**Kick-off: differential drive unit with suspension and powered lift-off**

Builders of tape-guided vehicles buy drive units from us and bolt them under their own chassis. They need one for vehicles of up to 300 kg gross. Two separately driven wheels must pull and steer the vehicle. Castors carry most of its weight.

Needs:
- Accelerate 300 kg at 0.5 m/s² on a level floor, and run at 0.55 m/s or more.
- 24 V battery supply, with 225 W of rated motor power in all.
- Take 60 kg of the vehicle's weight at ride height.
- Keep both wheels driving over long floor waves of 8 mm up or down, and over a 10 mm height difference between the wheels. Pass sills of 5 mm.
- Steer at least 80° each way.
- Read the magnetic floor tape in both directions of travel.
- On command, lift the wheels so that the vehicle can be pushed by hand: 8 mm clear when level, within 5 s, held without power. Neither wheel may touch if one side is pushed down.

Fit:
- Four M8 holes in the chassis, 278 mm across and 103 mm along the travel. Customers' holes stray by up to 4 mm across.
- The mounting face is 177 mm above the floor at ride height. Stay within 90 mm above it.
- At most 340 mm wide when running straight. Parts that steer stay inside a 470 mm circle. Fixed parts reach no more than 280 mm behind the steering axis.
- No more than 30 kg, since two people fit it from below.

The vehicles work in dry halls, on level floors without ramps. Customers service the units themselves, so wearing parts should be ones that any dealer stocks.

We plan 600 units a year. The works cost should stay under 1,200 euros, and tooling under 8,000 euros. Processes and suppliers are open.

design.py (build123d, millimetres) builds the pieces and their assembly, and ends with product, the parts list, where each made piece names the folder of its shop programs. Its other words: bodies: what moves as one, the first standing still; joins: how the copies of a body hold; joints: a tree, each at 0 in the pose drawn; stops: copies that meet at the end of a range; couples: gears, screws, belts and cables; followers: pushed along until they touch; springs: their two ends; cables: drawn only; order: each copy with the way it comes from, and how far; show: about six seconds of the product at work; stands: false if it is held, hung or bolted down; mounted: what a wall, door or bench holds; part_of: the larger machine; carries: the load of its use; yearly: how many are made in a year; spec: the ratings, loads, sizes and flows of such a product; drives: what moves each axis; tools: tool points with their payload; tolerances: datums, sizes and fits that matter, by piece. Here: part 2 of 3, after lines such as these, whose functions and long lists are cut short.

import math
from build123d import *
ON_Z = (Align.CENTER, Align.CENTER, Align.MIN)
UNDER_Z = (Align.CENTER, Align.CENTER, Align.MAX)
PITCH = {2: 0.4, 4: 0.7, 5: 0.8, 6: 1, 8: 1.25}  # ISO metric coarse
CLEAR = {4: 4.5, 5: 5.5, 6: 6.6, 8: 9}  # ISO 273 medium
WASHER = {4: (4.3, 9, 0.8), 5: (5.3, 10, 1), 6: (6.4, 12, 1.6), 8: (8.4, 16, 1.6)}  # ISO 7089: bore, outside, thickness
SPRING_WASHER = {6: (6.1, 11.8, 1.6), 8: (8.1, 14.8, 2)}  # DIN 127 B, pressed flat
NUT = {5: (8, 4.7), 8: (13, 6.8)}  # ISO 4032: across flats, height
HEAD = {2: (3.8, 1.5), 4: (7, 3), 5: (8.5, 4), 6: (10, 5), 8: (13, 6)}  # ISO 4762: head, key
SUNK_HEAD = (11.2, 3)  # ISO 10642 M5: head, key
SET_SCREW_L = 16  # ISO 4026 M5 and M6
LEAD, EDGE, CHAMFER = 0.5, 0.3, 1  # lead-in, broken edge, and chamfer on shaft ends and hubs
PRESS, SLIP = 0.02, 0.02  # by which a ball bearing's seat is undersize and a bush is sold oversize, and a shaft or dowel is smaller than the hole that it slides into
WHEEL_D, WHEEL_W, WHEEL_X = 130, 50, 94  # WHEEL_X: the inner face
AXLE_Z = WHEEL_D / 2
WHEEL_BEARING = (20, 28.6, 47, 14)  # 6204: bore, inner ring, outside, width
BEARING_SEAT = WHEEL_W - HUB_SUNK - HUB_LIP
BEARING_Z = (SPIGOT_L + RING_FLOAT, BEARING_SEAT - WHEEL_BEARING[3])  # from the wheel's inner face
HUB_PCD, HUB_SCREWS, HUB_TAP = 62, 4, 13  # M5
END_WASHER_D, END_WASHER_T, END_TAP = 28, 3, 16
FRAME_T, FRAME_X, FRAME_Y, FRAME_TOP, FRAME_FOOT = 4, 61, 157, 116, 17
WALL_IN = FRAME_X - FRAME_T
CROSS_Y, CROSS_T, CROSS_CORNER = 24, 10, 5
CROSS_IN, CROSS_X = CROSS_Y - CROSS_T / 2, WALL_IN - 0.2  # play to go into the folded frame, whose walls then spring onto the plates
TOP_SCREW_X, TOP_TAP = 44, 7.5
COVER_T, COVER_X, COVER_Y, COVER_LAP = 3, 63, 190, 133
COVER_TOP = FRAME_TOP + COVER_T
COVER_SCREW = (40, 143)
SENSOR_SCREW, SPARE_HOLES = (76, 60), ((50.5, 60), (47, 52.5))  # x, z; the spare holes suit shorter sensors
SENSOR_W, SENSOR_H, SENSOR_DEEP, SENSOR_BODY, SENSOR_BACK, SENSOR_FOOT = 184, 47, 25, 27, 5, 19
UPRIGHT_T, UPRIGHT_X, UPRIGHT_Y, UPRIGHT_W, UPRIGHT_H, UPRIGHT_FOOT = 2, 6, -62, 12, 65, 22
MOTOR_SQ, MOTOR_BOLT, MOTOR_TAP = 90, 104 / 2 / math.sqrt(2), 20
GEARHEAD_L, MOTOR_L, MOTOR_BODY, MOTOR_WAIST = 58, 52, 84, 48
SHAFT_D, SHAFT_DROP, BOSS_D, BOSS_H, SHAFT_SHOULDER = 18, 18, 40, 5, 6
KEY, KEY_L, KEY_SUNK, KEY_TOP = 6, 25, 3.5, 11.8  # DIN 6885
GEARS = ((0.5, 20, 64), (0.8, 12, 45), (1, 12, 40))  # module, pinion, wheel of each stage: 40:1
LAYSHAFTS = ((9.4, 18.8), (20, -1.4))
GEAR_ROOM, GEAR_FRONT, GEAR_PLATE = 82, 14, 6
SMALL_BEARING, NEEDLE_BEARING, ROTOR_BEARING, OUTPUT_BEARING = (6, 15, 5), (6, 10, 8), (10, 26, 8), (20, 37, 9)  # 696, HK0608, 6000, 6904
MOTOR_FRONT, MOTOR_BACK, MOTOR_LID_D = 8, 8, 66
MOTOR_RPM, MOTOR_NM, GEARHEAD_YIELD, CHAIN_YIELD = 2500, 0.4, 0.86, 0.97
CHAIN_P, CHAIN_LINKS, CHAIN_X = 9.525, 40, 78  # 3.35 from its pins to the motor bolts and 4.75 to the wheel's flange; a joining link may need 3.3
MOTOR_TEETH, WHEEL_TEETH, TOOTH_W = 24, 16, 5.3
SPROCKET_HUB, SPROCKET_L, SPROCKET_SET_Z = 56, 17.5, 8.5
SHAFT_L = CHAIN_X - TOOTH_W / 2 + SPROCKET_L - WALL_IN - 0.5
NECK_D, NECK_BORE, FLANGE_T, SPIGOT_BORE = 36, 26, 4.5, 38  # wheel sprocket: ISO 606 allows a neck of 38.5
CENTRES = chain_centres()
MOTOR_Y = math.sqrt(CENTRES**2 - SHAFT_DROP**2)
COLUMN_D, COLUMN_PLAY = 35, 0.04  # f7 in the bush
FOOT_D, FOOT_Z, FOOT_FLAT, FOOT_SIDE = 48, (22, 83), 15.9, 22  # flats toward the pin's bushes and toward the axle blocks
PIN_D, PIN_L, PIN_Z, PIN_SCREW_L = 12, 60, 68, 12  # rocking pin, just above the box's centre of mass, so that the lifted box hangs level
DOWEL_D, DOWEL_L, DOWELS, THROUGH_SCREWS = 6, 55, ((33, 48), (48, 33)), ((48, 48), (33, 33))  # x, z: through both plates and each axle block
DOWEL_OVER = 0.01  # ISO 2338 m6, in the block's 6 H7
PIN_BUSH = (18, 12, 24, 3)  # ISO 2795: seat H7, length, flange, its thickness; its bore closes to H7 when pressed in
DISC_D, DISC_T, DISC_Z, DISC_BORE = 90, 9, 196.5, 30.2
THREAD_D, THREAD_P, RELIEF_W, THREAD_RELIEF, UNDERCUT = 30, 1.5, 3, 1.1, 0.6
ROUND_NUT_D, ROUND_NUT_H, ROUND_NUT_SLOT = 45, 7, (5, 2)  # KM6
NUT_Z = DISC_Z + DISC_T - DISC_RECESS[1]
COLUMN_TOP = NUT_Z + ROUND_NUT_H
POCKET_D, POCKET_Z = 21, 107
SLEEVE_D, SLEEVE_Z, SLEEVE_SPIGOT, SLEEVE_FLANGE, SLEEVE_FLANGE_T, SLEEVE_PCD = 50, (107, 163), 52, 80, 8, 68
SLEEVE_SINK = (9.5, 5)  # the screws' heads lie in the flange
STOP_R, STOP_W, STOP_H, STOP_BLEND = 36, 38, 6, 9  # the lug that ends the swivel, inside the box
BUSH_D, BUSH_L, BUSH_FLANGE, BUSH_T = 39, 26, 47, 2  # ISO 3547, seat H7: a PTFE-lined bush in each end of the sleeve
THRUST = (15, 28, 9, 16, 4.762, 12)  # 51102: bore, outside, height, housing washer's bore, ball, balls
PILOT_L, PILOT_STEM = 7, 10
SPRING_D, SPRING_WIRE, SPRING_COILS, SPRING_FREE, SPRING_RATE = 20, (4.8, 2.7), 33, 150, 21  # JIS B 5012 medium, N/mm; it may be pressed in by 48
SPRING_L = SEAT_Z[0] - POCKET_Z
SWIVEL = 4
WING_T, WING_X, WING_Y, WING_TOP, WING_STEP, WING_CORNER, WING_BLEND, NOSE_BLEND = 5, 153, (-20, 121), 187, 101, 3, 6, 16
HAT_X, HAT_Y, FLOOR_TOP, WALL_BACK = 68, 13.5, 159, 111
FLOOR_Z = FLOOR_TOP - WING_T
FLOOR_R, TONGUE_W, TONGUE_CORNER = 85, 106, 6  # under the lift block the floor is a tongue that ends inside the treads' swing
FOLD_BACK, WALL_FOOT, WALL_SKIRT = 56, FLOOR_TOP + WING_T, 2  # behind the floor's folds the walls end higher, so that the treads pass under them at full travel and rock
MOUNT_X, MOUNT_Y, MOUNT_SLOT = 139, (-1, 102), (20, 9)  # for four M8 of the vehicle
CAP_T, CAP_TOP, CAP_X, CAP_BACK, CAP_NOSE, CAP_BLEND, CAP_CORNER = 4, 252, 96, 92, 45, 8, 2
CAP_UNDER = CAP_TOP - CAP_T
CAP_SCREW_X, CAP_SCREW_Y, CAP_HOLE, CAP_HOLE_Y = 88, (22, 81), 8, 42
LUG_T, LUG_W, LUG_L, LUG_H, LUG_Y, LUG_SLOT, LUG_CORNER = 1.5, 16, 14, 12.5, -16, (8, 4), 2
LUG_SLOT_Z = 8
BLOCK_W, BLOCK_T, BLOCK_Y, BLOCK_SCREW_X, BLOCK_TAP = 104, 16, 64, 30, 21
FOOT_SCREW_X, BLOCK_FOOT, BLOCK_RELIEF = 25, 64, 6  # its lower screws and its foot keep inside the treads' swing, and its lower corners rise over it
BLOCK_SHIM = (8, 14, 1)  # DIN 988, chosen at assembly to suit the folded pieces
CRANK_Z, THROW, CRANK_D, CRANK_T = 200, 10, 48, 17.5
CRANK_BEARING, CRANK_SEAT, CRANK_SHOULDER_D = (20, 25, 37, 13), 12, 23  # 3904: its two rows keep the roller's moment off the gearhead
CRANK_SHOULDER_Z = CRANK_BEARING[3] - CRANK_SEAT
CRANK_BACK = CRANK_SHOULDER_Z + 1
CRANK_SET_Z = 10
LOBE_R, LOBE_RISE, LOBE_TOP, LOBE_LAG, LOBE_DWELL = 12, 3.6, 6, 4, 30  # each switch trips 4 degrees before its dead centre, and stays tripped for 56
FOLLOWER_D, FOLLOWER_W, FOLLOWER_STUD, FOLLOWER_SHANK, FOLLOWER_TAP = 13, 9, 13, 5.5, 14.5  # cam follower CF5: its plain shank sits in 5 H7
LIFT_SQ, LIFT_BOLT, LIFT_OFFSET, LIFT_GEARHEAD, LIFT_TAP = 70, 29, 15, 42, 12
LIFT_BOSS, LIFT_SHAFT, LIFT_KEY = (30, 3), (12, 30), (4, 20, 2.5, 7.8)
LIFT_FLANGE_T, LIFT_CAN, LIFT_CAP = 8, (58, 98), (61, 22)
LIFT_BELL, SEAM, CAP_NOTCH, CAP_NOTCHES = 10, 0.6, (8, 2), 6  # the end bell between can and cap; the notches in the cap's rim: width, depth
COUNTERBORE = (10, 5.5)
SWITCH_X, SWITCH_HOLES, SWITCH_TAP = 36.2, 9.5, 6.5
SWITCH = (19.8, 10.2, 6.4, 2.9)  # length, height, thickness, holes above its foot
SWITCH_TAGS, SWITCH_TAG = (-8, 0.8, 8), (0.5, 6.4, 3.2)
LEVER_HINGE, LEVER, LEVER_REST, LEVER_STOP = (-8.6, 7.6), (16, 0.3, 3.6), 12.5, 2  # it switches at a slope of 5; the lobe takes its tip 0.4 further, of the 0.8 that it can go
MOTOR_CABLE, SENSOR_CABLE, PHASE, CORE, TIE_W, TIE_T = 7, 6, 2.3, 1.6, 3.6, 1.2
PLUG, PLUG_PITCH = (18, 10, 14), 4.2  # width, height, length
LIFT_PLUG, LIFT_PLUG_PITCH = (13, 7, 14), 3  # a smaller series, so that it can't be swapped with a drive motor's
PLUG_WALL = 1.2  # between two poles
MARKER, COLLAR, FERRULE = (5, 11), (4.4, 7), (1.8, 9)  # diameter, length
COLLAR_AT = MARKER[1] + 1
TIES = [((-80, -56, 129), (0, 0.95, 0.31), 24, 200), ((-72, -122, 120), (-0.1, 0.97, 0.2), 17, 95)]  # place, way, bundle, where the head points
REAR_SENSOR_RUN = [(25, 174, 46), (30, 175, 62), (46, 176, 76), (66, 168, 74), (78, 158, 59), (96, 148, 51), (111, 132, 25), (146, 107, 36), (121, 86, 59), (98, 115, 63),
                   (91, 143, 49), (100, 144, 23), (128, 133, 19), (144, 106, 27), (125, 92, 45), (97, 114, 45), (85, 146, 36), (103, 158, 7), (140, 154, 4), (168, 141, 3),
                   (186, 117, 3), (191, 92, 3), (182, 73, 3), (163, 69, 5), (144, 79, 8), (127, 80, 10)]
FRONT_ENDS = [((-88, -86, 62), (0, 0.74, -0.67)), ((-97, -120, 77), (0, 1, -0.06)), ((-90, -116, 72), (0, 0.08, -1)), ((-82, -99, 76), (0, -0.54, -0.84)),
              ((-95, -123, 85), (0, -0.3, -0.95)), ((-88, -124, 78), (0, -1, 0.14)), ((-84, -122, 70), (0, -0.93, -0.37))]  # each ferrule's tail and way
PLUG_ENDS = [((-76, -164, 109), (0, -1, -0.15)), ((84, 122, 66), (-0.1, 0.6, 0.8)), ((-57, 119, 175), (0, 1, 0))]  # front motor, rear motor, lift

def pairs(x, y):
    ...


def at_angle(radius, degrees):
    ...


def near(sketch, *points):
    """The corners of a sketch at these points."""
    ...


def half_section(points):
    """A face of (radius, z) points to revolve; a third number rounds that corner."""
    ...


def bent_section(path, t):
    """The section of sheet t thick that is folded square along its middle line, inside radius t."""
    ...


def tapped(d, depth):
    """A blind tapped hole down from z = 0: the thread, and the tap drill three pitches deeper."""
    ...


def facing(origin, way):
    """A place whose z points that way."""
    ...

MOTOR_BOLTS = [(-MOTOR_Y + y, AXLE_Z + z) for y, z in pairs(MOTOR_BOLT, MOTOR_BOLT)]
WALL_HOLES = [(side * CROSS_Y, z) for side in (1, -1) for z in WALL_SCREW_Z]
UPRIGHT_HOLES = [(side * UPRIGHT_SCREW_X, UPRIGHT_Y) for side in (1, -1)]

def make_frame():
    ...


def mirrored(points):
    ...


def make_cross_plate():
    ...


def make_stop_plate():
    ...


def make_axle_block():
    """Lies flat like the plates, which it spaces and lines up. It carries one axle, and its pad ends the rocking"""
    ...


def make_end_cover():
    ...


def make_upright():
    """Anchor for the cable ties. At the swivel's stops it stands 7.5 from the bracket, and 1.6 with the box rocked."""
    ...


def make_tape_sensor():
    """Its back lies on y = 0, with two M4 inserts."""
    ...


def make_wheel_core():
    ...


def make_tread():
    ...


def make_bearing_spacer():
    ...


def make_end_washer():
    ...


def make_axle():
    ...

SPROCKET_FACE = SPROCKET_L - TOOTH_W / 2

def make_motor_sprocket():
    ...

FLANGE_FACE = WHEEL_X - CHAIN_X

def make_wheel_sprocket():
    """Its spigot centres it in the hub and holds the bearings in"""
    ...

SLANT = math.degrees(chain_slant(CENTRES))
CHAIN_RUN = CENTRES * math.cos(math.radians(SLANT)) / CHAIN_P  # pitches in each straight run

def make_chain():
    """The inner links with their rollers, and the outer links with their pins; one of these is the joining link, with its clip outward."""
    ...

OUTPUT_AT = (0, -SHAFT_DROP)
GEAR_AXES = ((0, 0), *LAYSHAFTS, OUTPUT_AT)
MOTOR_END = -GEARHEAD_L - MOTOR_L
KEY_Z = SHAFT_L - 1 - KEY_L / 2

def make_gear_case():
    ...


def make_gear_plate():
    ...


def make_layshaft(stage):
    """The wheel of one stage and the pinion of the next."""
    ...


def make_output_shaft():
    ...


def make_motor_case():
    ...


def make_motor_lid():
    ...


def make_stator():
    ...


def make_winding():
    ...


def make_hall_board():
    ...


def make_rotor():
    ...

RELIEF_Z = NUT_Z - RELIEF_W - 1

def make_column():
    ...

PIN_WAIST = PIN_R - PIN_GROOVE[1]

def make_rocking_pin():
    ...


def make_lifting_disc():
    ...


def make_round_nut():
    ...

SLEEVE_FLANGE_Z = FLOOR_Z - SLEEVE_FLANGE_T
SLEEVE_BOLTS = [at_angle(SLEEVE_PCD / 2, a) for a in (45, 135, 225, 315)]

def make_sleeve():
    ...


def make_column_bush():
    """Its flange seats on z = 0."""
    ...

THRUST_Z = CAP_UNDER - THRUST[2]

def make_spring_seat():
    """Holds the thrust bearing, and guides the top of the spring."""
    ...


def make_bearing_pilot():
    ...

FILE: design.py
def make_die_spring():
    (wide, thick), lead = SPRING_WIRE, SPRING_L / SPRING_COILS
    with BuildPart() as turn:
        with BuildLine():
            Helix(lead, lead, (SPRING_D - wide) / 2)
        with BuildSketch(Plane.XZ):
            with Locations(((SPRING_D - wide) / 2, 0)):
                Rectangle(wide, thick)
        sweep(is_frenet=True)
    with BuildPart() as spring:
        add([turn.part.solid().moved(Pos(0, 0, k * lead)) for k in range(1, SPRING_COILS - 1)])
        with BuildSketch(Plane.XY, Plane.XY.offset(SPRING_L - lead)):  # closed and ground ends
            Circle(SPRING_D / 2 + 0.05)
            Circle(SPRING_D / 2 - wide - 0.05, mode=Mode.SUBTRACT)
        extrude(amount=lead)
    return spring.part


RACE_R, BALL_D = (THRUST[0] + THRUST[1]) / 4, THRUST[4]


def make_thrust_washer(bore, outside):
    with BuildPart() as washer:
        Cylinder(outside / 2, (THRUST[2] - 0.55 * BALL_D) / 2, align=ON_Z)
        Hole(bore / 2)
        fillet(washer.edges().filter_by(GeomType.CIRCLE).group_by(Axis.Z)[0], 0.3)
        with Locations((0, 0, THRUST[2] / 2 + 0.02 * BALL_D - 0.02)):
            Torus(RACE_R, 0.52 * BALL_D, mode=Mode.SUBTRACT)
    return washer.part


def make_thrust_balls():
    with BuildPart() as balls:
        Cylinder(RACE_R + 0.58 * BALL_D, 0.35 * BALL_D)
        Hole(RACE_R - 0.58 * BALL_D)
        with PolarLocations(RACE_R, THRUST[5]):
            Sphere(BALL_D / 2)
    return balls.part


# ================================================================ Bracket
def hat_path(tip, t, brim_top, crown_top):
    wall, brim, crown = HAT_X - t / 2, brim_top - t / 2, crown_top - t / 2
    return [(-tip, brim), (-wall, brim), (-wall, crown), (wall, crown), (wall, brim), (tip, brim)]


WING_PATH = hat_path(WING_X, WING_T, WING_TOP, FLOOR_TOP)
CAP_PATH = hat_path(CAP_X, CAP_T, WING_TOP + CAP_T, CAP_TOP)
CAP_SCREWS = [(side * CAP_SCREW_X, y) for side in (1, -1) for y in CAP_SCREW_Y]
BLOCK_SCREWS, FOOT_SCREWS = ([(side * x, BLOCK_Y + BLOCK_T / 2) for side in (1, -1)] for x in (BLOCK_SCREW_X, FOOT_SCREW_X))


def make_wing_plate():
    front, back = WING_Y
    with BuildPart() as plate:
        extrude(Plane.XZ * bent_section(WING_PATH, WING_T), back + 1, both=True)
        with BuildSketch() as plan:
            Polygon((WING_X, back), (-WING_X, back), (-WING_X, front), (-WING_STEP, front), (-WING_STEP, HAT_Y), (WING_STEP, HAT_Y), (WING_STEP, front), (WING_X, front), align=None)
            fillet([v for v in plan.vertices() if abs(v.Y - HAT_Y) > 1], WING_CORNER)
            Circle(SLEEVE_FLANGE / 2)
            fillet(near(plan, (WING_STEP, HAT_Y), (-WING_STEP, HAT_Y)), WING_BLEND)
            fillet(near(plan, (SLEEVE_FLANGE / 2, HAT_Y), (-SLEEVE_FLANGE / 2, HAT_Y)), NOSE_BLEND)
            Circle(SLEEVE_SPIGOT / 2 + 0.15, mode=Mode.SUBTRACT)
            with Locations(*[(side * MOUNT_X, y) for side in (1, -1) for y in MOUNT_Y]):
                SlotOverall(*MOUNT_SLOT, mode=Mode.SUBTRACT)
            for holes, d in ((SLEEVE_BOLTS, CLEAR[5]), (FOOT_SCREWS, CLEAR[8]), (CAP_SCREWS, 6)):  # the last are tapped M6
                with Locations(*holes):
                    Circle(d / 2, mode=Mode.SUBTRACT)
        extrude(amount=CAP_TOP, mode=Mode.INTERSECT)
        with BuildSketch(mode=Mode.PRIVATE) as tongue:
            Circle(FLOOR_R)
            Rectangle(TONGUE_W, 2 * back, mode=Mode.INTERSECT)
            fillet(near(tongue, (TONGUE_W / 2, FLOOR_R), (-TONGUE_W / 2, FLOOR_R)), TONGUE_CORNER)
        with BuildSketch() as room:  # for the swivelled treads
            with Locations((0, FOLD_BACK)):
                Rectangle(2 * HAT_X, back, align=(Align.CENTER, Align.MIN))
            add(tongue.sketch, mode=Mode.SUBTRACT)
            fillet(near(room, (TONGUE_W / 2, FOLD_BACK), (-TONGUE_W / 2, FOLD_BACK)), WING_CORNER)
        extrude(amount=WALL_FOOT, mode=Mode.SUBTRACT)
        with BuildSketch(Plane.YZ.offset(-HAT_X), Plane.YZ.offset(HAT_X - WING_T)):  # the walls' free edges slope like a rocked tread, and lie on the die when the wings are folded
            Polygon((FOLD_BACK + WING_T, WALL_FOOT), (FOLD_BACK + WING_T, WALL_FOOT - WALL_SKIRT), (WALL_BACK, WALL_FOOT), align=None)
        extrude(amount=WING_T)
        with BuildSketch(Plane.YZ):  # the walls are shorter than the wings, and have a relief where each fold ends
            Polygon((WALL_BACK, WALL_FOOT), (back + 1, WALL_FOOT), (back + 1, WING_TOP - 2 * WING_T), (back, WING_TOP - 2 * WING_T), align=None)
            with Locations((FOLD_BACK + WING_T / 2, WALL_FOOT)):
                Circle(WING_T / 2)
        extrude(amount=HAT_X, both=True, mode=Mode.SUBTRACT)
    return plate.part


def make_cap():
    with BuildPart() as cap:
        extrude(Plane.XZ * bent_section(CAP_PATH, CAP_T), CAP_BACK + 1, both=True)
        with BuildSketch() as plan:
            with Locations((0, HAT_Y)):
                RectangleRounded(2 * CAP_X, CAP_BACK - HAT_Y, CAP_CORNER, align=(Align.CENTER, Align.MIN))
            Circle(CAP_NOSE)
            fillet(near(plan, (CAP_NOSE, HAT_Y), (-CAP_NOSE, HAT_Y)), CAP_BLEND)
            for holes, d in ((CAP_SCREWS, CLEAR[6]), (BLOCK_SCREWS, CLEAR[8]), ([(0, CAP_HOLE_Y)], CAP_HOLE), ([(0, 0)], PILOT_STEM), ([(0, LUG_Y)], 4)):  # the last is tapped M4
                with Locations(*holes):
                    Circle(d / 2, mode=Mode.SUBTRACT)
        extrude(amount=CAP_TOP + 1, mode=Mode.INTERSECT)
    return cap.part


LUG_PATH = [((LUG_T - LUG_W) / 2, LUG_H), ((LUG_T - LUG_W) / 2, LUG_T / 2), ((LUG_W - LUG_T) / 2, LUG_T / 2), ((LUG_W - LUG_T) / 2, LUG_H)]


def make_cable_lug():
    with BuildPart() as lug:
        extrude(Plane.XZ * bent_section(LUG_PATH, LUG_T), LUG_L / 2, both=True)
        fillet(lug.edges().filter_by(Axis.X).group_by(Axis.Z)[-1], LUG_CORNER)
        with BuildSketch(Plane.YZ):
            with Locations((0, LUG_SLOT_Z)):
                SlotOverall(*LUG_SLOT)
        extrude(amount=LUG_W, both=True, mode=Mode.SUBTRACT)
        Hole(CLEAR[4] / 2)
    return lug.part


# ================================================================ Lift: z runs along the crank, from the block's front face
BLOCK_LOW, BLOCK_HIGH = FLOOR_TOP - CRANK_Z, CAP_UNDER - BLOCK_SHIM[2] - CRANK_Z
BLOCK_SIDE = [(BLOCK_FOOT / 2, BLOCK_LOW), (BLOCK_W / 2, BLOCK_LOW + BLOCK_RELIEF), (BLOCK_W / 2, BLOCK_HIGH)]
BLOCK_OUTLINE = [*BLOCK_SIDE, *[(-x, y) for x, y in BLOCK_SIDE[::-1]]]
BLOCK_TAPS = [(x, y) for screws, y in ((FOOT_SCREWS, BLOCK_LOW), (BLOCK_SCREWS, BLOCK_HIGH)) for x, _ in screws]
LIFT_BOLTS = [(x - LIFT_OFFSET, y) for x, y in pairs(LIFT_BOLT, LIFT_BOLT)]
SWITCH_SCREWS = [(side * SWITCH_X, side * y) for side in (-1, 1) for y in (0, -SWITCH_HOLES)]
LIFT_KEY_Z = LIFT_SHAFT[1] - BLOCK_T - 2 - LIFT_KEY[1] / 2
LIFT_CAN_END = -BLOCK_T - LIFT_GEARHEAD - LIFT_FLANGE_T - LIFT_CAN[1]


def make_lift_block():
    with BuildPart() as block:
        with BuildSketch():
            Polygon(*BLOCK_OUTLINE, align=None)
        extrude(amount=-BLOCK_T)
        CounterBoreHole(LIFT_BOSS[0] / 2, (CRANK_BEARING[2] - PRESS) / 2, CRANK_SEAT)
        chamfer(block.edges().filter_by(GeomType.CIRCLE).group_by(Axis.Z)[-1], LEAD)
        with Locations(*LIFT_BOLTS):
            CounterBoreHole(CLEAR[5] / 2, COUNTERBORE[0] / 2, COUNTERBORE[1])
        with Locations(*SWITCH_SCREWS):
            add(tapped(2, SWITCH_TAP), mode=Mode.SUBTRACT)
        with Locations(*[facing((x, y, -BLOCK_T / 2), (0, y, 0)) for x, y in BLOCK_TAPS]):
            add(tapped(8, BLOCK_TAP), mode=Mode.SUBTRACT)
    return block.part


LOBE_CREST = CRANK_D / 2 + LOBE_RISE
LOBE_AT = LOBE_CREST - LOBE_R  # the centres of its two shoulders
LOBE_WAYS = (180 - LOBE_LAG, 180 - LOBE_LAG - LOBE_DWELL)
LOBE_ANGLE = math.degrees(math.acos((CRANK_D / 2 - LOBE_R) / LOBE_AT))  # from a shoulder to where its flank leaves the rim
LOBE_ROOTS = [at_angle(CRANK_D / 2, way + side * LOBE_ANGLE) for way, side in zip(LOBE_WAYS, (1, -1))]
LOBE_FLANKS = [tuple(Vector(at_angle(LOBE_AT, way)) + Vector(at_angle(LOBE_R, way + side * LOBE_ANGLE)))[:2] for way, side in zip(LOBE_WAYS, (1, -1))]
LOBE_ENDS = [at_angle(LOBE_CREST, way) for way in LOBE_WAYS]


def make_crank():
    journal, bore, rim, shoulder = CRANK_BEARING[0] / 2 + 0.005, LIFT_SHAFT[0] / 2, CRANK_D / 2, CRANK_SHOULDER_D / 2
    with BuildPart() as crank:
        revolve(half_section([(bore + LEAD, -CRANK_SEAT), (journal - LEAD, -CRANK_SEAT), (journal, LEAD - CRANK_SEAT), (journal, CRANK_SHOULDER_Z), (shoulder, CRANK_SHOULDER_Z), (shoulder, CRANK_BACK), (rim, CRANK_BACK),
                              (rim, CRANK_T - LEAD), (rim - LEAD, CRANK_T), (bore, CRANK_T), (bore, LEAD - CRANK_SEAT)]), Axis.Z)
        with BuildSketch(Plane.XY.offset(CRANK_BACK)):
            with BuildLine():
                Polyline(LOBE_FLANKS[1], LOBE_ROOTS[1], LOBE_ROOTS[0], LOBE_FLANKS[0])
                RadiusArc(LOBE_FLANKS[0], LOBE_ENDS[0], LOBE_R)
                RadiusArc(*LOBE_ENDS, LOBE_CREST)
                RadiusArc(LOBE_ENDS[1], LOBE_FLANKS[1], LOBE_R)
            make_face()
        extrude(amount=LOBE_TOP - CRANK_BACK, dir=(0, 0, 1))
        Box(LIFT_KEY[0], LIFT_KEY[3], 3 * CRANK_T, align=(Align.CENTER, Align.MIN, Align.CENTER), mode=Mode.SUBTRACT)
        with Locations((0, -THROW, CRANK_T)):
            CounterBoreHole((5 - PITCH[5]) / 2, 5 / 2, FOLLOWER_TAP, CRANK_T - CRANK_SHOULDER_Z)  # 5 H7, then M5, for the follower
        with Locations(facing((0, 0, CRANK_SET_Z), (0, 1, 0))):
            Cylinder(5 / 2, rim, align=ON_Z, mode=Mode.SUBTRACT)  # M5 set screw on the key
    return crank.part


def make_follower_stud():
    with BuildPart() as stud:
        revolve(half_section([(0, -FOLLOWER_STUD), (2.5, -FOLLOWER_STUD), (2.5, 0), (4.8, 0), (4.8, FOLLOWER_W + 1), (0, FOLLOWER_W + 1)]), Axis.Z)
        with BuildSketch(Plane.XY.offset(FOLLOWER_W + 1)):
            RegularPolygon(3 / 2, 6, major_radius=False)
        extrude(amount=-3, mode=Mode.SUBTRACT)
    return stud.part


def make_lift_gearhead():
    with BuildPart() as case:
        with BuildSketch(Plane.XY.offset(-BLOCK_T)):
            with Locations((-LIFT_OFFSET, 0)):
                RectangleRounded(LIFT_SQ, LIFT_SQ, 5)
        extrude(amount=-LIFT_GEARHEAD - LIFT_FLANGE_T)
        with BuildSketch(Plane.XY.offset(-BLOCK_T - LIFT_GEARHEAD)):
            with Locations((-LIFT_OFFSET, 0)):
                Circle(LIFT_SQ)
                RectangleRounded(LIFT_SQ - 2 * SEAM, LIFT_SQ - 2 * SEAM, 5, mode=Mode.SUBTRACT)
        extrude(amount=-SEAM, mode=Mode.SUBTRACT)  # the seam to the motor's flange
        with Locations((0, 0, -BLOCK_T)):
            Cylinder(LIFT_BOSS[0] / 2 - 0.02, LIFT_BOSS[1], align=ON_Z)
            Cylinder(LIFT_SHAFT[0] / 2 + 0.03, LIFT_GEARHEAD, mode=Mode.SUBTRACT)
            with Locations(*LIFT_BOLTS):
                Cylinder(5 / 2, LIFT_TAP, align=UNDER_Z, mode=Mode.SUBTRACT)  # M5
    return case.part


def make_lift_motor():
    with BuildPart() as can:
        with Locations((-LIFT_OFFSET, 0, LIFT_CAN_END)):
            Cylinder(LIFT_CAN[0] / 2, LIFT_CAN[1], align=ON_Z)
        with BuildSketch(Plane.XY.offset(LIFT_CAN_END + LIFT_BELL)):
            with Locations((-LIFT_OFFSET, 0)):
                Circle(LIFT_CAN[0])
                Circle(LIFT_CAN[0] / 2 - SEAM, mode=Mode.SUBTRACT)
        extrude(amount=SEAM, mode=Mode.SUBTRACT)
    return can.part


def make_lift_motor_cap():
    with BuildPart() as cap:
        with Locations((-LIFT_OFFSET, 0, LIFT_CAN_END)):
            Cylinder(LIFT_CAP[0] / 2, LIFT_CAP[1], align=UNDER_Z)
        fillet(cap.edges().sort_by(Axis.Z)[0], 3)
        with Locations((-LIFT_OFFSET, 0, LIFT_CAN_END)), PolarLocations(LIFT_CAN[0] / 2, CAP_NOTCHES, 30):
            Box(LIFT_CAP[0] - LIFT_CAN[0], *CAP_NOTCH, align=(Align.MIN, Align.CENTER, Align.MAX), mode=Mode.SUBTRACT)
    return cap.part


def make_lift_shaft():
    with BuildPart() as shaft:
        with Locations((0, 0, LIFT_SHAFT[1] - BLOCK_T)):
            Cylinder((LIFT_SHAFT[0] - SLIP) / 2, LIFT_SHAFT[1] + LIFT_GEARHEAD / 2 - 0.1, align=UNDER_Z)
        chamfer(shaft.edges().sort_by(Axis.Z)[-1], LEAD)
        with BuildSketch(Plane.XZ.offset(LIFT_KEY[2] - LIFT_SHAFT[0] / 2)):
            with Locations((0, LIFT_KEY_Z)):
                SlotOverall(LIFT_KEY[1], LIFT_KEY[0], rotation=90)
        extrude(amount=-LIFT_KEY[0], mode=Mode.SUBTRACT)
    return shaft.part


def make_switch_case():
    length, height, thick, below = SWITCH
    with BuildPart() as case:
        with Locations((0, height / 2 - below)):
            Box(length, height, thick, align=ON_Z)
        chamfer(case.edges().filter_by(Axis.Z), 0.4)
        with GridLocations(SWITCH_HOLES, 0, 2, 1):
            Hole(2.35 / 2)
        with Locations((*LEVER_HINGE, thick / 2)):
            Cylinder(0.65, LEVER[2] + 0.2, mode=Mode.SUBTRACT)
        with Locations(*[(x, -below - SWITCH_TAG[1] / 2, thick / 2) for x in SWITCH_TAGS]):
            Box(*SWITCH_TAG)
    return case.part


def make_switch_lever():
    with BuildPart() as lever:
        Cylinder(0.6, LEVER[2])
        Box(*LEVER, align=(Align.MIN, Align.CENTER, Align.CENTER))
    return lever.part


def pressed_lever():
    """The lever's slope when the crank stands at a dead centre."""
    out, back = at_angle(LOBE_AT, LOBE_LAG)
    along, across = SWITCH_HOLES / 2 - LEVER_HINGE[0] - back, SWITCH_X - out - LEVER_HINGE[1]
    return math.degrees(math.acos((LOBE_R + LEVER[1] / 2) / math.hypot(along, across)) - math.atan2(along, across))


# ================================================================ Standard parts
def make_ring(bore, outside, width):
    with BuildPart() as ring:
        Cylinder(outside / 2, width, align=ON_Z)
        Hole(bore / 2)
    return ring.part


def make_screw(d, length):
    head, key = HEAD[d]
    with BuildPart() as screw:
        revolve(half_section([(0, -length), (0.4 * d, -length), (d / 2, 0.1 * d - length), (d / 2, 0), (head / 2, 0), (head / 2, 0.9 * d), (head / 2 - 0.1 * d, d), (0, d)]), Axis.Z)
        with BuildSketch(Plane.XY.offset(d)):
            RegularPolygon(key / 2, 6, major_radius=False)
        extrude(amount=-0.55 * d, mode=Mode.SUBTRACT)
    return screw.part


def make_hexagon_bolt(d, length, high):
    flats = NUT[d][0]
    with BuildPart() as bolt:
        with BuildSketch():
            RegularPolygon(flats / 2, 6, major_radius=False)
        extrude(amount=high)
        revolve(half_section([(0, 0), (flats / 2, 0), (0.6 * flats, 0.06 * flats), (0.6 * flats, high - 0.06 * flats), (flats / 2, high), (0, high)]), Axis.Z, mode=Mode.INTERSECT)
        Cylinder(d / 2, length, align=UNDER_Z)
        chamfer(bolt.edges().sort_by(Axis.Z)[0], 0.6)
    return bolt.part


def make_countersunk_screw(d, length):
    head, key = SUNK_HEAD
    with BuildPart() as screw:
        revolve(half_section([(0, -length), (0.4 * d, -length), (d / 2, 0.1 * d - length), (d / 2, (d - head) / 2), (head / 2, 0), (0, 0)]), Axis.Z)
        with BuildSketch():
            RegularPolygon(key / 2, 6, major_radius=False)
        extrude(amount=-0.4 * d, mode=Mode.SUBTRACT)
    return screw.part


def make_spring_washer(bore, outside, thick):
    with BuildPart() as washer:
        Cylinder(outside / 2, thick, align=ON_Z)
        Hole(bore / 2)
        with Locations(Location((outside / 2, 0, thick / 2), (30, 0, 0))):
            Box(outside, LEAD, 4 * thick, mode=Mode.SUBTRACT)
    return washer.part


def make_set_screw(d, length):
    with BuildPart() as screw:
        Cylinder(d / 2, length, align=UNDER_Z)
        chamfer(screw.edges().sort_by(Axis.Z)[0], 0.6)
        with BuildSketch():
            RegularPolygon(d / 4, 6, major_radius=False)
        extrude(amount=-d / 2, mode=Mode.SUBTRACT)
    return screw.part


def make_nut(d):
    flats, high = NUT[d]
    with BuildPart() as nut:
        with BuildSketch():
            RegularPolygon(flats / 2, 6, major_radius=False)
        extrude(amount=high)
        revolve(half_section([(d / 2, 0), (flats / 2, 0), (0.6 * flats, 0.06 * flats), (0.6 * flats, high - 0.06 * flats), (flats / 2, high), (d / 2, high)]), Axis.Z, mode=Mode.INTERSECT)
    return nut.part


def make_key(side, length):
    with BuildPart() as key:
        with BuildSketch():
            SlotOverall(length, side)
        extrude(amount=side)
    return key.part


def make_pin(d, length):
    with BuildPart() as pin:
        Cylinder(d / 2, length, align=ON_Z)
        chamfer(pin.edges().filter_by(GeomType.CIRCLE), 0.1 * d)
    return pin.part


def make_pin_bush():
    outside, length, flange, thick = PIN_BUSH
    with BuildPart() as bush:
        Cylinder((outside + PRESS) / 2, length - thick, align=UNDER_Z)
        Cylinder(flange / 2, thick, align=ON_Z)
        Hole(PIN_D / 2)
        chamfer(bush.edges().filter_by(GeomType.CIRCLE).group_by(Axis.Z)[0], 0.4)
    return bush.part


# ================================================================ Harness
def make_plug(size, pitch):
    """Eight poles; the wires enter at z = 0."""
    with BuildPart() as plug:
        Box(*size, align=ON_Z)
        with Locations((0, size[1] / 2, size[2])):
            Box(4, 2, 9, align=(Align.CENTER, Align.MIN, Align.MAX))  # the latch keys it
        with BuildSketch(Plane.XY.offset(size[2])):
            with GridLocations(pitch, pitch, 4, 2):
                Rectangle(pitch - PLUG_WALL, pitch - PLUG_WALL)
        extrude(amount=-6, mode=Mode.SUBTRACT)
    return plug.part


def make_ferrule():
    tube = COLLAR[1] + FERRULE[1]
    with BuildPart() as ferrule:
        revolve(half_section([(CORE / 2, 0), (COLLAR[0] / 2, 0), (COLLAR[0] / 2, COLLAR[1] - 2), (FERRULE[0] / 2, COLLAR[1]), (FERRULE[0] / 2, tube), (0, tube), (0, COLLAR[1] - 1), (CORE / 2, COLLAR[1] - 1)]), Axis.Z)
    return ferrule.part


def make_cable_tie(bundle):
    with BuildPart() as tie:
        Cylinder(bundle / 2 + TIE_T, TIE_W)
        with Locations((bundle / 2, 0)):
            Box(5, 6.4, 6.2, align=(Align.MIN, Align.CENTER, Align.CENTER))
            Box(11, TIE_T, TIE_W, align=(Align.MIN, Align.CENTER, Align.CENTER))  # the cut tail
        Hole(bundle / 2)
    return tie.part


# ================================================================ Places
SIDES = (Rot(0, 0, 0), Rot(0, 0, 180))  # the wheel at +x has the front motor; the other half is turned about the column
TOP = Rot(0, 0, -SWIVEL)  # the bracket
LIFT = TOP * Location(Plane((0, BLOCK_Y, CRANK_Z), x_dir=(1, 0, 0), z_dir=(0, -1, 0)))
FLIP = Rot(180, 0, 0)
CHAIN_TILT = math.degrees(math.asin(SHAFT_DROP / CENTRES))
MOTOR_PHASE = CHAIN_TILT + 90 - SLANT - 8 * 360 / MOTOR_TEETH  # a gap under each roller
WHEEL_PHASE = CHAIN_TILT + 90 - SLANT - (math.ceil(CHAIN_RUN) - CHAIN_RUN) * 360 / WHEEL_TEETH


def across(x, y, z):
    """A place whose z runs along the axle, outward."""
    return Location(Plane((x, y, z), x_dir=(0, 1, 0), z_dir=(1, 0, 0)))


def both(*places):
    return [side * place for side in SIDES for place in places]


def raised(places, by):
    return [place * Pos(0, 0, by) for place in places]


MOTOR = across(WALL_IN, -MOTOR_Y, AXLE_Z)
SHAFT = MOTOR * Pos(*OUTPUT_AT) * Rot(0, 0, MOTOR_PHASE)
SPROCKET = SHAFT * Pos(0, 0, CHAIN_X - WALL_IN)
WHEEL = across(WHEEL_X, 0, AXLE_Z) * Rot(0, 0, WHEEL_PHASE)
CROSS = Location(Plane((0, -CROSS_IN, 0), x_dir=(-1, 0, 0), z_dir=(0, 1, 0)))
AXLE_BLOCKS = both(Rot(90, 0, 0))
WALL_SEATS = both(*[across(FRAME_X, y, z) for y, z in WALL_HOLES])
TOP_SEATS = [Pos(x, y, FRAME_TOP) for x, y in pairs(TOP_SCREW_X, CROSS_Y)]
STUD_SEATS = both(*[across(FRAME_X, y, z) for y, z in MOTOR_BOLTS if z > AXLE_Z])
BOLT_SEATS = both(*[across(FRAME_X, y, z) for y, z in MOTOR_BOLTS if z < AXLE_Z])  # in service a spanner reaches them from below, in the 10 between wall and chain
COVER_SEATS = both(*[Pos(side * COVER_SCREW[0], -COVER_SCREW[1], COVER_TOP) for side in (1, -1)])
SENSOR_SEATS = both(*[facing((side * SENSOR_SCREW[0], -COVER_Y, SENSOR_SCREW[1]), (0, -1, 0)) for side in (1, -1)])
END_SEATS = both(SPROCKET * Pos(0, 0, SPROCKET_FACE), WHEEL * Pos(0, 0, BEARING_SEAT))
HUB_SEATS = both(*[WHEEL * Pos(*at_angle(HUB_PCD / 2, 360 * k / HUB_SCREWS), -FLANGE_T) * FLIP for k in range(HUB_SCREWS)])
WHEEL_BEARINGS = both(*[WHEEL * Pos(0, 0, z) for z in BEARING_Z])
CAP_SEATS = [TOP * Pos(x, y, WING_TOP + CAP_T) for x, y in CAP_SCREWS]

BLOCK_SEATS = [TOP * Pos(x, y, CAP_TOP) for x, y in BLOCK_SCREWS] + [TOP * Pos(x, y, FLOOR_Z) * FLIP for x, y in FOOT_SCREWS]
LOCKED = {d: WASHER[d][2] + size[2] for d, size in SPRING_WASHER.items()}  # a plain washer and a spring washer
SWITCHES = [LIFT * Rot(0, 0, turn) * Pos(SWITCH_X, -SWITCH_HOLES / 2) * Rot(0, 0, 90) for turn in (180, 0)]  # down, up; the lobe comes from the side of each hinge
LEVERS = [place * Pos(*LEVER_HINGE, SWITCH[2] / 2) * Rot(0, 0, slope) for place, slope in zip(SWITCHES, (pressed_lever(), LEVER_REST))]
FOLLOWER = LIFT * Pos(0, -THROW, CRANK_T)


def level(origin, way):
    """A place whose z points that way, with x level."""
    return Location(Plane(origin, x_dir=Vector(way).cross(Vector(0, 0, 1)), z_dir=way))


REAR_FAN = level(REAR_SENSOR_RUN[-1], (-0.8, 0.05, 0.6))
WIRE_ENDS = [*[level(*end) for end in FRONT_ENDS], *[REAR_FAN * Rot(0, 0, 360 * k / len(FRONT_ENDS)) * Pos(7, 0, 18) * Rot(0, 8, 0) for k in range(len(FRONT_ENDS))]]
PLUGS = [level(*PLUG_ENDS[0]), level(*PLUG_ENDS[1]), TOP * level(*PLUG_ENDS[2]) * Rot(0, 0, -90)]
TIE_PLACES = [level(origin, along) * Rot(0, 0, -head) for origin, along, _, head in TIES]

if __name__ == "__main__":
    frame, end_cover, upright, tape_sensor = make_frame(), make_end_cover(), make_upright(), make_tape_sensor()
    axle, axle_block, dowel, block_shim = make_axle(), make_axle_block(), make_pin(DOWEL_D + DOWEL_OVER, DOWEL_L), make_ring(*BLOCK_SHIM)
    wheel_core, tread, bearing_spacer, end_washer = make_wheel_core(), make_tread(), make_bearing_spacer(), make_end_washer()
    motor_sprocket, wheel_sprocket, chain, hub_screw, pin_bush = make_motor_sprocket(), make_wheel_sprocket(), make_chain(), make_countersunk_screw(5, 16), make_pin_bush()
    gear_case, gear_plate, first_gear, second_gear, output_shaft = make_gear_case(), make_gear_plate(), make_layshaft(0), make_layshaft(1), make_output_shaft()
    motor_case, motor_lid, stator, winding, hall_board, rotor = make_motor_case(), make_motor_lid(), make_stator(), make_winding(), make_hall_board(), make_rotor()
    small_bearing, needle_bearing, rotor_bearing, output_bearing = make_ring(*SMALL_BEARING), make_ring(*NEEDLE_BEARING), make_ring(*ROTOR_BEARING), make_ring(*OUTPUT_BEARING)
    inner_ring, outer_ring = make_ring(*WHEEL_BEARING[:2], WHEEL_BEARING[3]), make_ring(WHEEL_BEARING[1] + 0.1, *WHEEL_BEARING[2:])
    column_bush, switch_case, switch_lever, motor_key = make_column_bush(), make_switch_case(), make_switch_lever(), make_key(KEY, KEY_L)
    washer = {d: make_ring(*size) for d, size in WASHER.items()}
    spring_washer = {d: make_spring_washer(*size) for d, size in SPRING_WASHER.items()}
    screw = {size: make_screw(*size) for size in ((2, 12), (4, 6), (4, 8), (5, 10), (5, 16), (5, 20), (6, 10), (6, 16), (6, 55), (8, 25))}
    nut = {d: make_nut(d) for d in NUT}
    stud, motor_bolt, set_screw = make_set_screw(8, 30), make_hexagon_bolt(8, 20, 5.3), make_set_screw(6, SET_SCREW_L)
    plug, marker, ferrule = make_plug(PLUG, PLUG_PITCH), make_ring(CORE, *MARKER), make_ferrule()
    assembly = Compound(children=[
        TOP * make_wing_plate(),  # Wing plate-1
        TOP * make_cap(),  # Cap-1
        TOP * make_sleeve(),  # Sleeve-1
        Pos(0, 0, SLEEVE_Z[0]) * FLIP * column_bush,  # Column bush-1
        Pos(0, 0, SLEEVE_Z[1]) * column_bush,  # Column bush-2
        *[TOP * Pos(x, y, SLEEVE_FLANGE_Z + SLEEVE_SINK[1]) * FLIP * screw[5, 16] for x, y in SLEEVE_BOLTS],  # Sleeve screw
        *[TOP * Pos(x, y, FLOOR_TOP) * nut[5] for x, y in SLEEVE_BOLTS],  # Sleeve nut
        *[place * washer[6] for place in CAP_SEATS],  # Cap washer
        *[place * spring_washer[6] for place in raised(CAP_SEATS, WASHER[6][2])],  # Cap spring washer
        *[place * screw[6, 16] for place in raised(CAP_SEATS, LOCKED[6])],  # Cap screw
        TOP * Pos(0, LUG_Y, CAP_TOP) * make_cable_lug(),  # Cable lug-1
        TOP * Pos(0, LUG_Y, CAP_TOP + LUG_T) * screw[4, 6],  # Lug screw-1
        Pos(0, 0, CAP_UNDER) * make_bearing_pilot(),  # Bearing pilot-1
        Pos(0, 0, CAP_UNDER) * FLIP * make_thrust_washer(THRUST[0], THRUST[1] - 0.2),  # Thrust shaft washer-1
        Pos(0, 0, THRUST_Z + THRUST[2] / 2) * make_thrust_balls(),  # Thrust balls-1
        Pos(0, 0, THRUST_Z) * make_thrust_washer(THRUST[3], THRUST[1]),  # Thrust housing washer-1
        Pos(0, 0, 0) * make_spring_seat(),  # Spring seat-1
        Pos(0, 0, POCKET_Z) * make_die_spring(),  # Die spring-1
        LIFT * make_lift_block(),  # Lift block-1
        *[TOP * Pos(x, y, CAP_UNDER - BLOCK_SHIM[2]) * block_shim for x, y in BLOCK_SCREWS],  # Block shim
        *[place * washer[8] for place in BLOCK_SEATS],  # Block washer
        *[place * spring_washer[8] for place in raised(BLOCK_SEATS[:2], WASHER[8][2])],  # Block spring washer
        *[place * screw[8, 25] for place in raised(BLOCK_SEATS[:2], LOCKED[8]) + raised(BLOCK_SEATS[2:], WASHER[8][2])],  # Block screw
        LIFT * make_lift_gearhead(),  # Lift gearhead-1
        LIFT * make_lift_motor(),  # Lift motor-1
        LIFT * make_lift_motor_cap(),  # Lift motor cap-1
        LIFT * make_lift_shaft(),  # Lift shaft-1
        LIFT * Location(Plane((0, LIFT_SHAFT[0] / 2 - LIFT_KEY[2], LIFT_KEY_Z), x_dir=(0, 0, 1), z_dir=(0, 1, 0))) * make_key(*LIFT_KEY[:2]),  # Lift key-1
        *[LIFT * Pos(x, y, -COUNTERBORE[1]) * screw[5, 20] for x, y in LIFT_BOLTS],  # Gearhead screw
        LIFT * Pos(0, 0, -CRANK_SEAT) * make_ring(CRANK_BEARING[1] + 0.1, *CRANK_BEARING[2:]),  # Crank bearing outer-1
        LIFT * Pos(0, 0, -CRANK_SEAT) * make_ring(*CRANK_BEARING[:2], CRANK_BEARING[3]),  # Crank bearing inner-1
        LIFT * make_crank(),  # Crank-1
        LIFT * facing((0, LIFT_SHAFT[0] / 2 - LIFT_KEY[2] + LIFT_KEY[0] + SET_SCREW_L, CRANK_SET_Z), (0, 1, 0)) * make_set_screw(5, SET_SCREW_L),  # Crank set screw-1
        FOLLOWER * make_follower_stud(),  # Follower stud-1
        FOLLOWER * Pos(0, 0, 0.5) * make_ring(9.7, FOLLOWER_D, FOLLOWER_W),  # Follower roller-1
        *[place * switch_case for place in SWITCHES],  # Limit switch
        *[place * switch_lever for place in LEVERS],  # Switch lever
        *[LIFT * Pos(x, y, SWITCH[2]) * screw[2, 12] for x, y in SWITCH_SCREWS],  # Switch screw
        Pos(0, 0, 0) * make_column(),  # Column-1
        Pos(0, 0, DISC_Z) * make_lifting_disc(),  # Lifting disc-1
        Pos(0, 0, NUT_Z) * make_round_nut(),  # Round nut-1
        facing((0, 0, PIN_Z), (0, 1, 0)) * make_rocking_pin(),  # Rocking pin-1
        facing((PIN_WAIST + PIN_SCREW_L, 0, PIN_Z), (1, 0, 0)) * make_set_screw(6, PIN_SCREW_L),  # Pin set screw-1
        Pos(0, 0, 0) * frame,  # Frame-1
        CROSS * make_stop_plate(),  # Stop plate-1
        SIDES[1] * CROSS * make_cross_plate(),  # Cross plate-1
        *[place * pin_bush for place in both(CROSS * Pos(0, PIN_Z))],  # Pin bush
        *[place * axle_block for place in AXLE_BLOCKS],  # Axle block
        *[place * Pos(x, z, -DOWEL_L / 2) * dowel for place in AXLE_BLOCKS for x, z in DOWELS],  # Dowel
        *[facing((x, CROSS_IN + CROSS_T, z), (0, 1, 0)) * screw[6, 55] for x, z in mirrored(THROUGH_SCREWS)],  # Through screw
        *[place * washer[5] for place in WALL_SEATS],  # Wall washer
        *[place * screw[5, 16] for place in raised(WALL_SEATS, WASHER[5][2])],  # Wall screw
        *[place * screw[5, 10] for place in TOP_SEATS],  # Top screw
        *[side * end_cover for side in SIDES],  # End cover
        *[place * washer[6] for place in COVER_SEATS],  # Cover washer
        *[place * spring_washer[6] for place in raised(COVER_SEATS, WASHER[6][2])],  # Cover spring washer
        *[place * screw[6, 10] for place in raised(COVER_SEATS, LOCKED[6])],  # Cover screw
        *[place * tape_sensor for place in both(Pos(0, COVER_T - COVER_Y, SENSOR_FOOT))],  # Tape sensor
        *[place * washer[4] for place in SENSOR_SEATS],  # Sensor washer
        *[place * screw[4, 8] for place in raised(SENSOR_SEATS, WASHER[4][2])],  # Sensor screw
        *[Pos(0, UPRIGHT_Y, FRAME_TOP) * side * upright for side in SIDES],  # Upright
        *[Pos(x, y, FRAME_TOP + UPRIGHT_T) * screw[4, 6] for x, y in UPRIGHT_HOLES],  # Upright screw
        *[place * axle for place in both(across(0, 0, AXLE_Z))],  # Axle
        *[place * gear_case for place in both(MOTOR)],  # Gear case
        *[place * gear_plate for place in both(MOTOR)],  # Gear plate
        *[place * first_gear for place in both(MOTOR * Pos(*LAYSHAFTS[0]))],  # First gear
        *[place * second_gear for place in both(MOTOR * Pos(*LAYSHAFTS[1]))],  # Second gear
        *[place * output_shaft for place in both(SHAFT)],  # Output shaft
        *[place * small_bearing for place in both(*[MOTOR * Pos(x, y, 1 - GEARHEAD_L) for x, y in GEAR_AXES[1:]], MOTOR * Pos(*LAYSHAFTS[0], -GEAR_FRONT))],  # Gear bearing
        *[place * needle_bearing for place in both(MOTOR * Pos(*LAYSHAFTS[1], -GEAR_FRONT))],  # Needle bearing
        *[place * output_bearing for place in both(MOTOR * Pos(*OUTPUT_AT, -GEAR_FRONT))],  # Output bearing
        *[place * motor_case for place in both(MOTOR)],  # Motor case
        *[place * motor_lid for place in both(MOTOR)],  # Motor lid
        *[place * stator for place in both(MOTOR)],  # Stator
        *[place * winding for place in both(MOTOR)],  # Winding
        *[place * hall_board for place in both(MOTOR)],  # Hall board
        *[place * rotor for place in both(MOTOR)],  # Rotor
        *[place * rotor_bearing for place in both(MOTOR * Pos(0, 0, MOTOR_END + 1), MOTOR * Pos(0, 0, -GEARHEAD_L - MOTOR_FRONT))],  # Rotor bearing
        *[place * stud for place in raised(STUD_SEATS, 10)],  # Motor stud
        *[place * washer[8] for place in STUD_SEATS],  # Motor washer
        *[place * nut[8] for place in raised(STUD_SEATS, WASHER[8][2])],  # Motor nut
        *[place * washer[8] for place in BOLT_SEATS],  # Bolt washer
        *[place * motor_bolt for place in raised(BOLT_SEATS, WASHER[8][2])],  # Motor bolt
        *[place * motor_key for place in both(SHAFT * Location(Plane((SHAFT_D / 2 - KEY_SUNK, 0, KEY_Z), x_dir=(0, 0, 1), z_dir=(1, 0, 0))))],  # Motor key
        *[place * motor_sprocket for place in both(SPROCKET)],  # Motor sprocket
        *[place * set_screw for place in both(SPROCKET * facing((SHAFT_D / 2 - KEY_SUNK + KEY + SET_SCREW_L, 0, SPROCKET_SET_Z), (1, 0, 0)))],  # Sprocket set screw
        *[place * chain for place in both(across(CHAIN_X, -MOTOR_Y, AXLE_Z - SHAFT_DROP) * Rot(0, 0, CHAIN_TILT))],  # Chain
        *[place * wheel_sprocket for place in both(WHEEL * Pos(0, 0, -FLANGE_FACE))],  # Wheel sprocket
        *[place * hub_screw for place in HUB_SEATS],  # Hub screw
        *[place * wheel_core for place in both(WHEEL)],  # Wheel core
        *[place * tread for place in both(WHEEL)],  # Tread
        *[place * inner_ring for place in WHEEL_BEARINGS],  # Wheel bearing inner
        *[place * outer_ring for place in WHEEL_BEARINGS],  # Wheel bearing outer
        *[place * bearing_spacer for place in both(WHEEL * Pos(0, 0, BEARING_Z[0] + WHEEL_BEARING[3]))],  # Bearing spacer
        *[place * end_washer for place in END_SEATS],  # End washer
        *[place * screw[6, 16] for place in raised(END_SEATS, END_WASHER_T)],  # End screw
        *[place * plug for place in PLUGS[:2]],  # Plug
        PLUGS[2] * make_plug(LIFT_PLUG, LIFT_PLUG_PITCH),  # Lift plug-1
        *[place * marker for place in WIRE_ENDS],  # Wire marker
        *[place * ferrule for place in raised(WIRE_ENDS, COLLAR_AT)],  # Ferrule
        TIE_PLACES[0] * make_cable_tie(TIES[0][2]),  # Coil tie-1
        TIE_PLACES[1] * make_cable_tie(TIES[1][2]),  # Lead tie-1
    ])


# ================================================================ Product
BLACK, OXIDE, ZINC = "#1d1f22 paint", "blackened steel", "zinc steel"
DRIVE = "brushless gear motor 24 V 100 W with Hall sensors and parallel-shaft gearbox 40:1, frame 90"
LIFTER = "DC gear motor 24 V 25 W, 300:1, 10 rpm, frame 70, high-strength gearhead for 10 N m"
THRUST_NAME = "thrust ball bearing 51102, 15 x 28 x 9"
CRANK_BEARING_NAME = "double-row angular contact ball bearing 3904-2RS, 20 x 37 x 13"
SWITCH_NAME = "limit switch with hinge lever, 20 x 10, 5 A 30 V"
FOLLOWER_NAME = "cam follower CF5, roller 13 x 9, stud M5"
WHEEL_NM = MOTOR_NM * math.prod(wheel / pinion for _, pinion, wheel in GEARS) * GEARHEAD_YIELD * CHAIN_YIELD * WHEEL_TEETH / MOTOR_TEETH
WHEEL_SPEED = MOTOR_RPM * 6 * math.prod(pinion / wheel for _, pinion, wheel in GEARS) * MOTOR_TEETH / WHEEL_TEETH  # 562 degrees a second: 0.64 m/s
VEHICLE_SHARE, WHEEL_LOAD = 60, 560  # ratings: kg of the vehicle that the spring may take off its castors; N on each wheel, which sees 550 at the end of the travel
# The spring gives 440 N as drawn, and 900 at the end of the travel. In the vehicle the column rides 10 up, on 650 N: the 60 kg and the bracket.
# The wheels can then drop 10 and rise 12. The crank lifts them 10 clear; one that is pushed down to the rocking's stop still clears the floor by 2.7.
TRAVEL = SLEEVE_Z[0] - BUSH_T - FOOT_Z[1]  # 2 more than the crank's stroke, for the scatter of sheet, coat and lengths
LIFT_NM, LIFT_PEAK = 10, 14  # the gearhead's rating, and what its motor gives; spring and box ask 8.8 at most, 9.8 with the friction of the bushes
SWIVEL_NM = 2 * 1.25 * WHEEL_NM / AXLE_Z * (WHEEL_X + WHEEL_W / 2)  # both wheels at their peak, against the stop


def made(folder, material, finish, **more):
    return {"folder": folder, "material": material, "finish": finish, **more}


def bought(name, material, finish, grams, **more):
    return {"bought": name, "material": material, "finish": finish, "grams": grams, **more}


def thread(d, start, end, male=False, pitch=None):
    return {"male": male, "d": d, "pitch": pitch or PITCH[d], "from": list(start), "to": list(end)}


def copies(name, *numbers):
    return [f"{name}-{n}" for n in numbers]


def half(name, k, each=1):
    """The copies of a piece on side k."""
    return copies(name, *range(k * each + 1, (k + 1) * each + 1))


def point(place, x=0, y=0, z=0):
    return [round(v, 3) for v in (place * Pos(x, y, z)).position]


def way(place, x=0, y=0, z=1):
    return [round(v, 6) for v in (place * Pos(x, y, z)).position - place.position]


def put(names, source=None, travel=30):
    names = [names] if isinstance(names, str) else names
    return {"put": names, "from": list(source), "travel": travel} if source else {"put": names}


UP, DOWN, AHEAD = (0, 0, 1), (0, 0, -1), way(LIFT)
ASTERN = way(LIFT, z=-1)
NAMES = ("front", "rear")
SWING = round(90 + math.degrees(math.asin(CROSS_IN / STOP_R) - math.asin(STOP_W / 2 / STOP_R)), 2)  # until the sleeve's lug meets the stop plate

pieces = {
    "Wing plate": made("wing_plate", "mild steel S235", BLACK),
    "Cap": made("cap", "mild steel S235", BLACK),
    "Cable lug": made("cable_lug", "mild steel S235", BLACK),
    "Frame": made("frame", "mild steel S235", BLACK),
    "Cross plate": made("cross_plate", "mild steel S235", OXIDE),
    "Stop plate": made("stop_plate", "mild steel S235", OXIDE),
    "End cover": made("end_cover", "mild steel S235", BLACK),
    "Upright": made("upright", "mild steel S235", BLACK),
    "Sleeve": made("sleeve", "steel C45", OXIDE),
    "Column": made("column", "steel C45", "#7d7566 steel", threads=[thread(THREAD_D, (0, 0, COLUMN_TOP), (0, 0, RELIEF_Z + RELIEF_W), True, THREAD_P)]),
    "Lifting disc": made("lifting_disc", "alloy steel 42CrMo4", OXIDE),
    "Spring seat": made("spring_seat", "brass C360", "#8a7a45 brass"),
    "Bearing pilot": made("bearing_pilot", "steel C45", OXIDE),
    "Lift block": made("lift_block", "aluminium 6061-T6", "aluminium"),
    "Crank": made("crank", "steel C45", OXIDE),
    "Axle block": made("axle_block", "steel C45", OXIDE),
    "Axle": made("axle", "steel C45", OXIDE),
    "Bearing spacer": made("bearing_spacer", "steel C45", OXIDE),
    "End washer": made("end_washer", "steel C45", OXIDE),
    "Motor sprocket": made("motor_sprocket", "steel C45", OXIDE),
    "Wheel sprocket": made("wheel_sprocket", "steel C45", OXIDE),
    "Wheel core": made("wheel_core", "cast iron", "#26282b paint"),
    "Tread": made("tread", "rubber", "#e08a14 plastic"),
    "Rocking pin": made("rocking_pin", "steel C45", "ground steel"),
    "Chain": bought(f"roller chain 06B-1, simplex, {CHAIN_LINKS} pitches", "steel", "grey steel", 156),
    "Gear case": bought(DRIVE, "aluminium", BLACK, 520, threads=[thread(8, (x, y, 0), (x, y, -MOTOR_TAP)) for x, y in pairs(MOTOR_BOLT, MOTOR_BOLT)]),
    "Gear plate": bought(DRIVE, "aluminium", "aluminium", 85),
    "First gear": bought(DRIVE, "steel", "steel", 60),
    "Second gear": bought(DRIVE, "steel", "steel", 100),
    "Output shaft": bought(DRIVE, "steel", "steel", 260, threads=[thread(6, (0, 0, SHAFT_L), (0, 0, SHAFT_L - END_TAP))]),
    "Gear bearing": bought(DRIVE, "steel", "bright steel", 4),
    "Needle bearing": bought(DRIVE, "steel", "bright steel", 2),
    "Output bearing": bought(DRIVE, "steel", "bright steel", 37),
    "Motor case": bought(DRIVE, "aluminium", BLACK, 410),
    "Motor lid": bought(DRIVE, "aluminium", "#4a4f5e paint", 14),
    "Stator": bought(DRIVE, "electrical steel", "dark grey steel", 265),
    "Winding": bought(DRIVE, "copper", "copper", 190),
    "Hall board": bought(DRIVE, "FR4", "green plastic", 9),
    "Rotor": bought(DRIVE, "steel", "steel", 235),
    "Rotor bearing": bought(DRIVE, "steel", "bright steel", 19),
    "Lift gearhead": bought(LIFTER, "aluminium", "aluminium", 620, threads=[thread(5, (x, y, -BLOCK_T), (x, y, -BLOCK_T - LIFT_TAP)) for x, y in LIFT_BOLTS]),
    "Lift motor": bought(LIFTER, "steel", ZINC, 850),
    "Lift motor cap": bought(LIFTER, "aluminium", "chrome", 90),
    "Lift shaft": bought(LIFTER, "steel", "steel", 45),
    "Follower stud": bought(FOLLOWER_NAME, "bearing steel 100Cr6", OXIDE, 6, threads=[thread(5, (0, 0, -FOLLOWER_SHANK), (0, 0, -FOLLOWER_STUD), True)]),
    "Follower roller": bought(FOLLOWER_NAME, "bearing steel 100Cr6", "grey steel", 4),
    "Crank bearing inner": bought(CRANK_BEARING_NAME, "bearing steel 100Cr6", "ground steel", 16),
    "Crank bearing outer": bought(CRANK_BEARING_NAME, "bearing steel 100Cr6", "ground steel", 36),
    "Block shim": bought("shim ring 8 x 14 x 1, steel, DIN 988", "steel", "steel", 0.8),
    "Limit switch": bought(SWITCH_NAME, "pbt", "black plastic", 1.6),
    "Switch lever": bought(SWITCH_NAME, "stainless steel 301", "stainless steel", 0.15),
    "Tape sensor": bought("magnetic tape guide sensor 24 V 2 W, 16 points", "aluminium", "#17181a paint", 240,
                          threads=[thread(4, (x, 0, SENSOR_SCREW[1] - SENSOR_FOOT), (x, SENSOR_BACK, SENSOR_SCREW[1] - SENSOR_FOOT)) for x in (SENSOR_SCREW[0], -SENSOR_SCREW[0])]),
    "Die spring": bought(f"die spring, medium load, {SPRING_D} x 10, free length {SPRING_FREE}, {SPRING_RATE} N/mm", "spring steel", "#b3261e paint", 160),
    "Thrust shaft washer": bought(THRUST_NAME, "bearing steel 100Cr6", "ground steel", 9.1),
    "Thrust balls": bought(THRUST_NAME, "bearing steel 100Cr6", "bright steel", 6),
    "Thrust housing washer": bought(THRUST_NAME, "bearing steel 100Cr6", "ground steel", 8.9),
    "Column bush": bought(f"flanged composite bush {COLUMN_D} x {BUSH_D} x {BUSH_L}, flange {BUSH_FLANGE}", "mild steel strip with sintered bronze and PTFE lining", "tin-plated steel", 53),
    "Pin bush": bought("flanged sintered bush 12 x 18 x 12, flange 24 x 3", "sintered bronze", "bronze", 15),
    "Round nut": bought("slotted lock nut KM6, M30x1.5, 45 x 7", "steel", OXIDE, 43, threads=[thread(THREAD_D, (0, 0, 0), (0, 0, ROUND_NUT_H), pitch=THREAD_P)]),
    **{name: bought("spring lock washer M6, DIN 127 B, 6.1 x 11.8 x 1.6", "spring steel", OXIDE, 0.8) for name in ("Cap spring washer", "Cover spring washer")},
    "Block spring washer": bought("spring lock washer M8, DIN 127 B, 8.1 x 14.8 x 2", "spring steel", OXIDE, 1.6),
    "Plug": bought("keyed crimp plug, 8 poles, pitch 4.2, 13 A", "pa66", "white plastic", 4),
    "Lift plug": bought("keyed crimp plug, 8 poles, pitch 3, 8.5 A", "pa66", "white plastic", 2),
    "Wire marker": bought(f"wire marker sleeve {MARKER[0]} x {MARKER[1]}", "PVC", "white plastic", 0.2),
    "Ferrule": bought("insulated wire ferrule 0.5 mm2", "copper", "#d22a22 plastic", 0.2),
    "Coil tie": bought("nylon cable tie, 3.6 wide, 140 long", "pa66", "white plastic", 0.7, flexible=True),
    "Lead tie": bought("nylon cable tie, 3.6 wide, 100 long", "pa66", "white plastic", 0.5, flexible=True),
    "Motor key": bought("parallel key DIN6885 A 6 x 6 x 25, steel C45", "steel C45", "bright steel", 6.7),
    "Lift key": bought("parallel key DIN6885 A 4 x 4 x 20, steel C45", "steel C45", "bright steel", 2.4),
    **{name: {"bought": size} for name, size in {
        "Wheel bearing inner": "BEARING 6204", "Wheel bearing outer": "BEARING 6204",
        "Motor stud": "ISO4026 M8x30", "Dowel": "ISO2338 6x55", "Block washer": "ISO7089 M8",
        "Cover washer": "ISO7089 M6", "Sensor washer": "ISO7089 M4", "Switch screw": "ISO4762 M2x12"}.items()},
    **{name: {"bought": size, "finish": OXIDE} for name, size in {
        "Sleeve screw": "ISO4762 M5x16", "Gearhead screw": "ISO4762 M5x20", "Cap screw": "ISO4762 M6x16", "End screw": "ISO4762 M6x16", "Lug screw": "ISO4762 M4x6", "Block screw": "ISO4762 M8x25",
        "Through screw": "ISO4762 M6x55", "Wall screw": "ISO4762 M5x16", "Hub screw": "ISO10642 M5x16", "Top screw": "ISO4762 M5x10", "Cover screw": "ISO4762 M6x10", "Sensor screw": "ISO4762 M4x8",
        "Upright screw": "ISO4762 M4x6", "Motor bolt": "ISO4017 M8x20", "Crank set screw": "ISO4026 M5x16", "Pin set screw": "ISO4026 M6x12", "Sprocket set screw": "ISO4026 M6x16",
        "Motor nut": "ISO4032 M8", "Motor washer": "ISO7089 M8", "Bolt washer": "ISO7089 M8", "Sleeve nut": "ISO4032 M5", "Cap washer": "ISO7089 M6", "Wall washer": "ISO7089 M5"}.items()},
}


def gearmotor(k):
    """The copies of one gearmotor that stand still."""
    return [*(half(name, k)[0] for name in ("Gear case", "Gear plate", "Needle bearing", "Output bearing", "Motor case", "Motor lid", "Stator", "Winding", "Hall board")), *half("Gear bearing", k, 4), *half("Rotor bearing", k, 2)]


MARKERS, FERRULES = (copies(name, *range(1, len(WIRE_ENDS) + 1)) for name in ("Wire marker", "Ferrule"))
CHEEKS = ("Stop plate-1", "Cross plate-1")
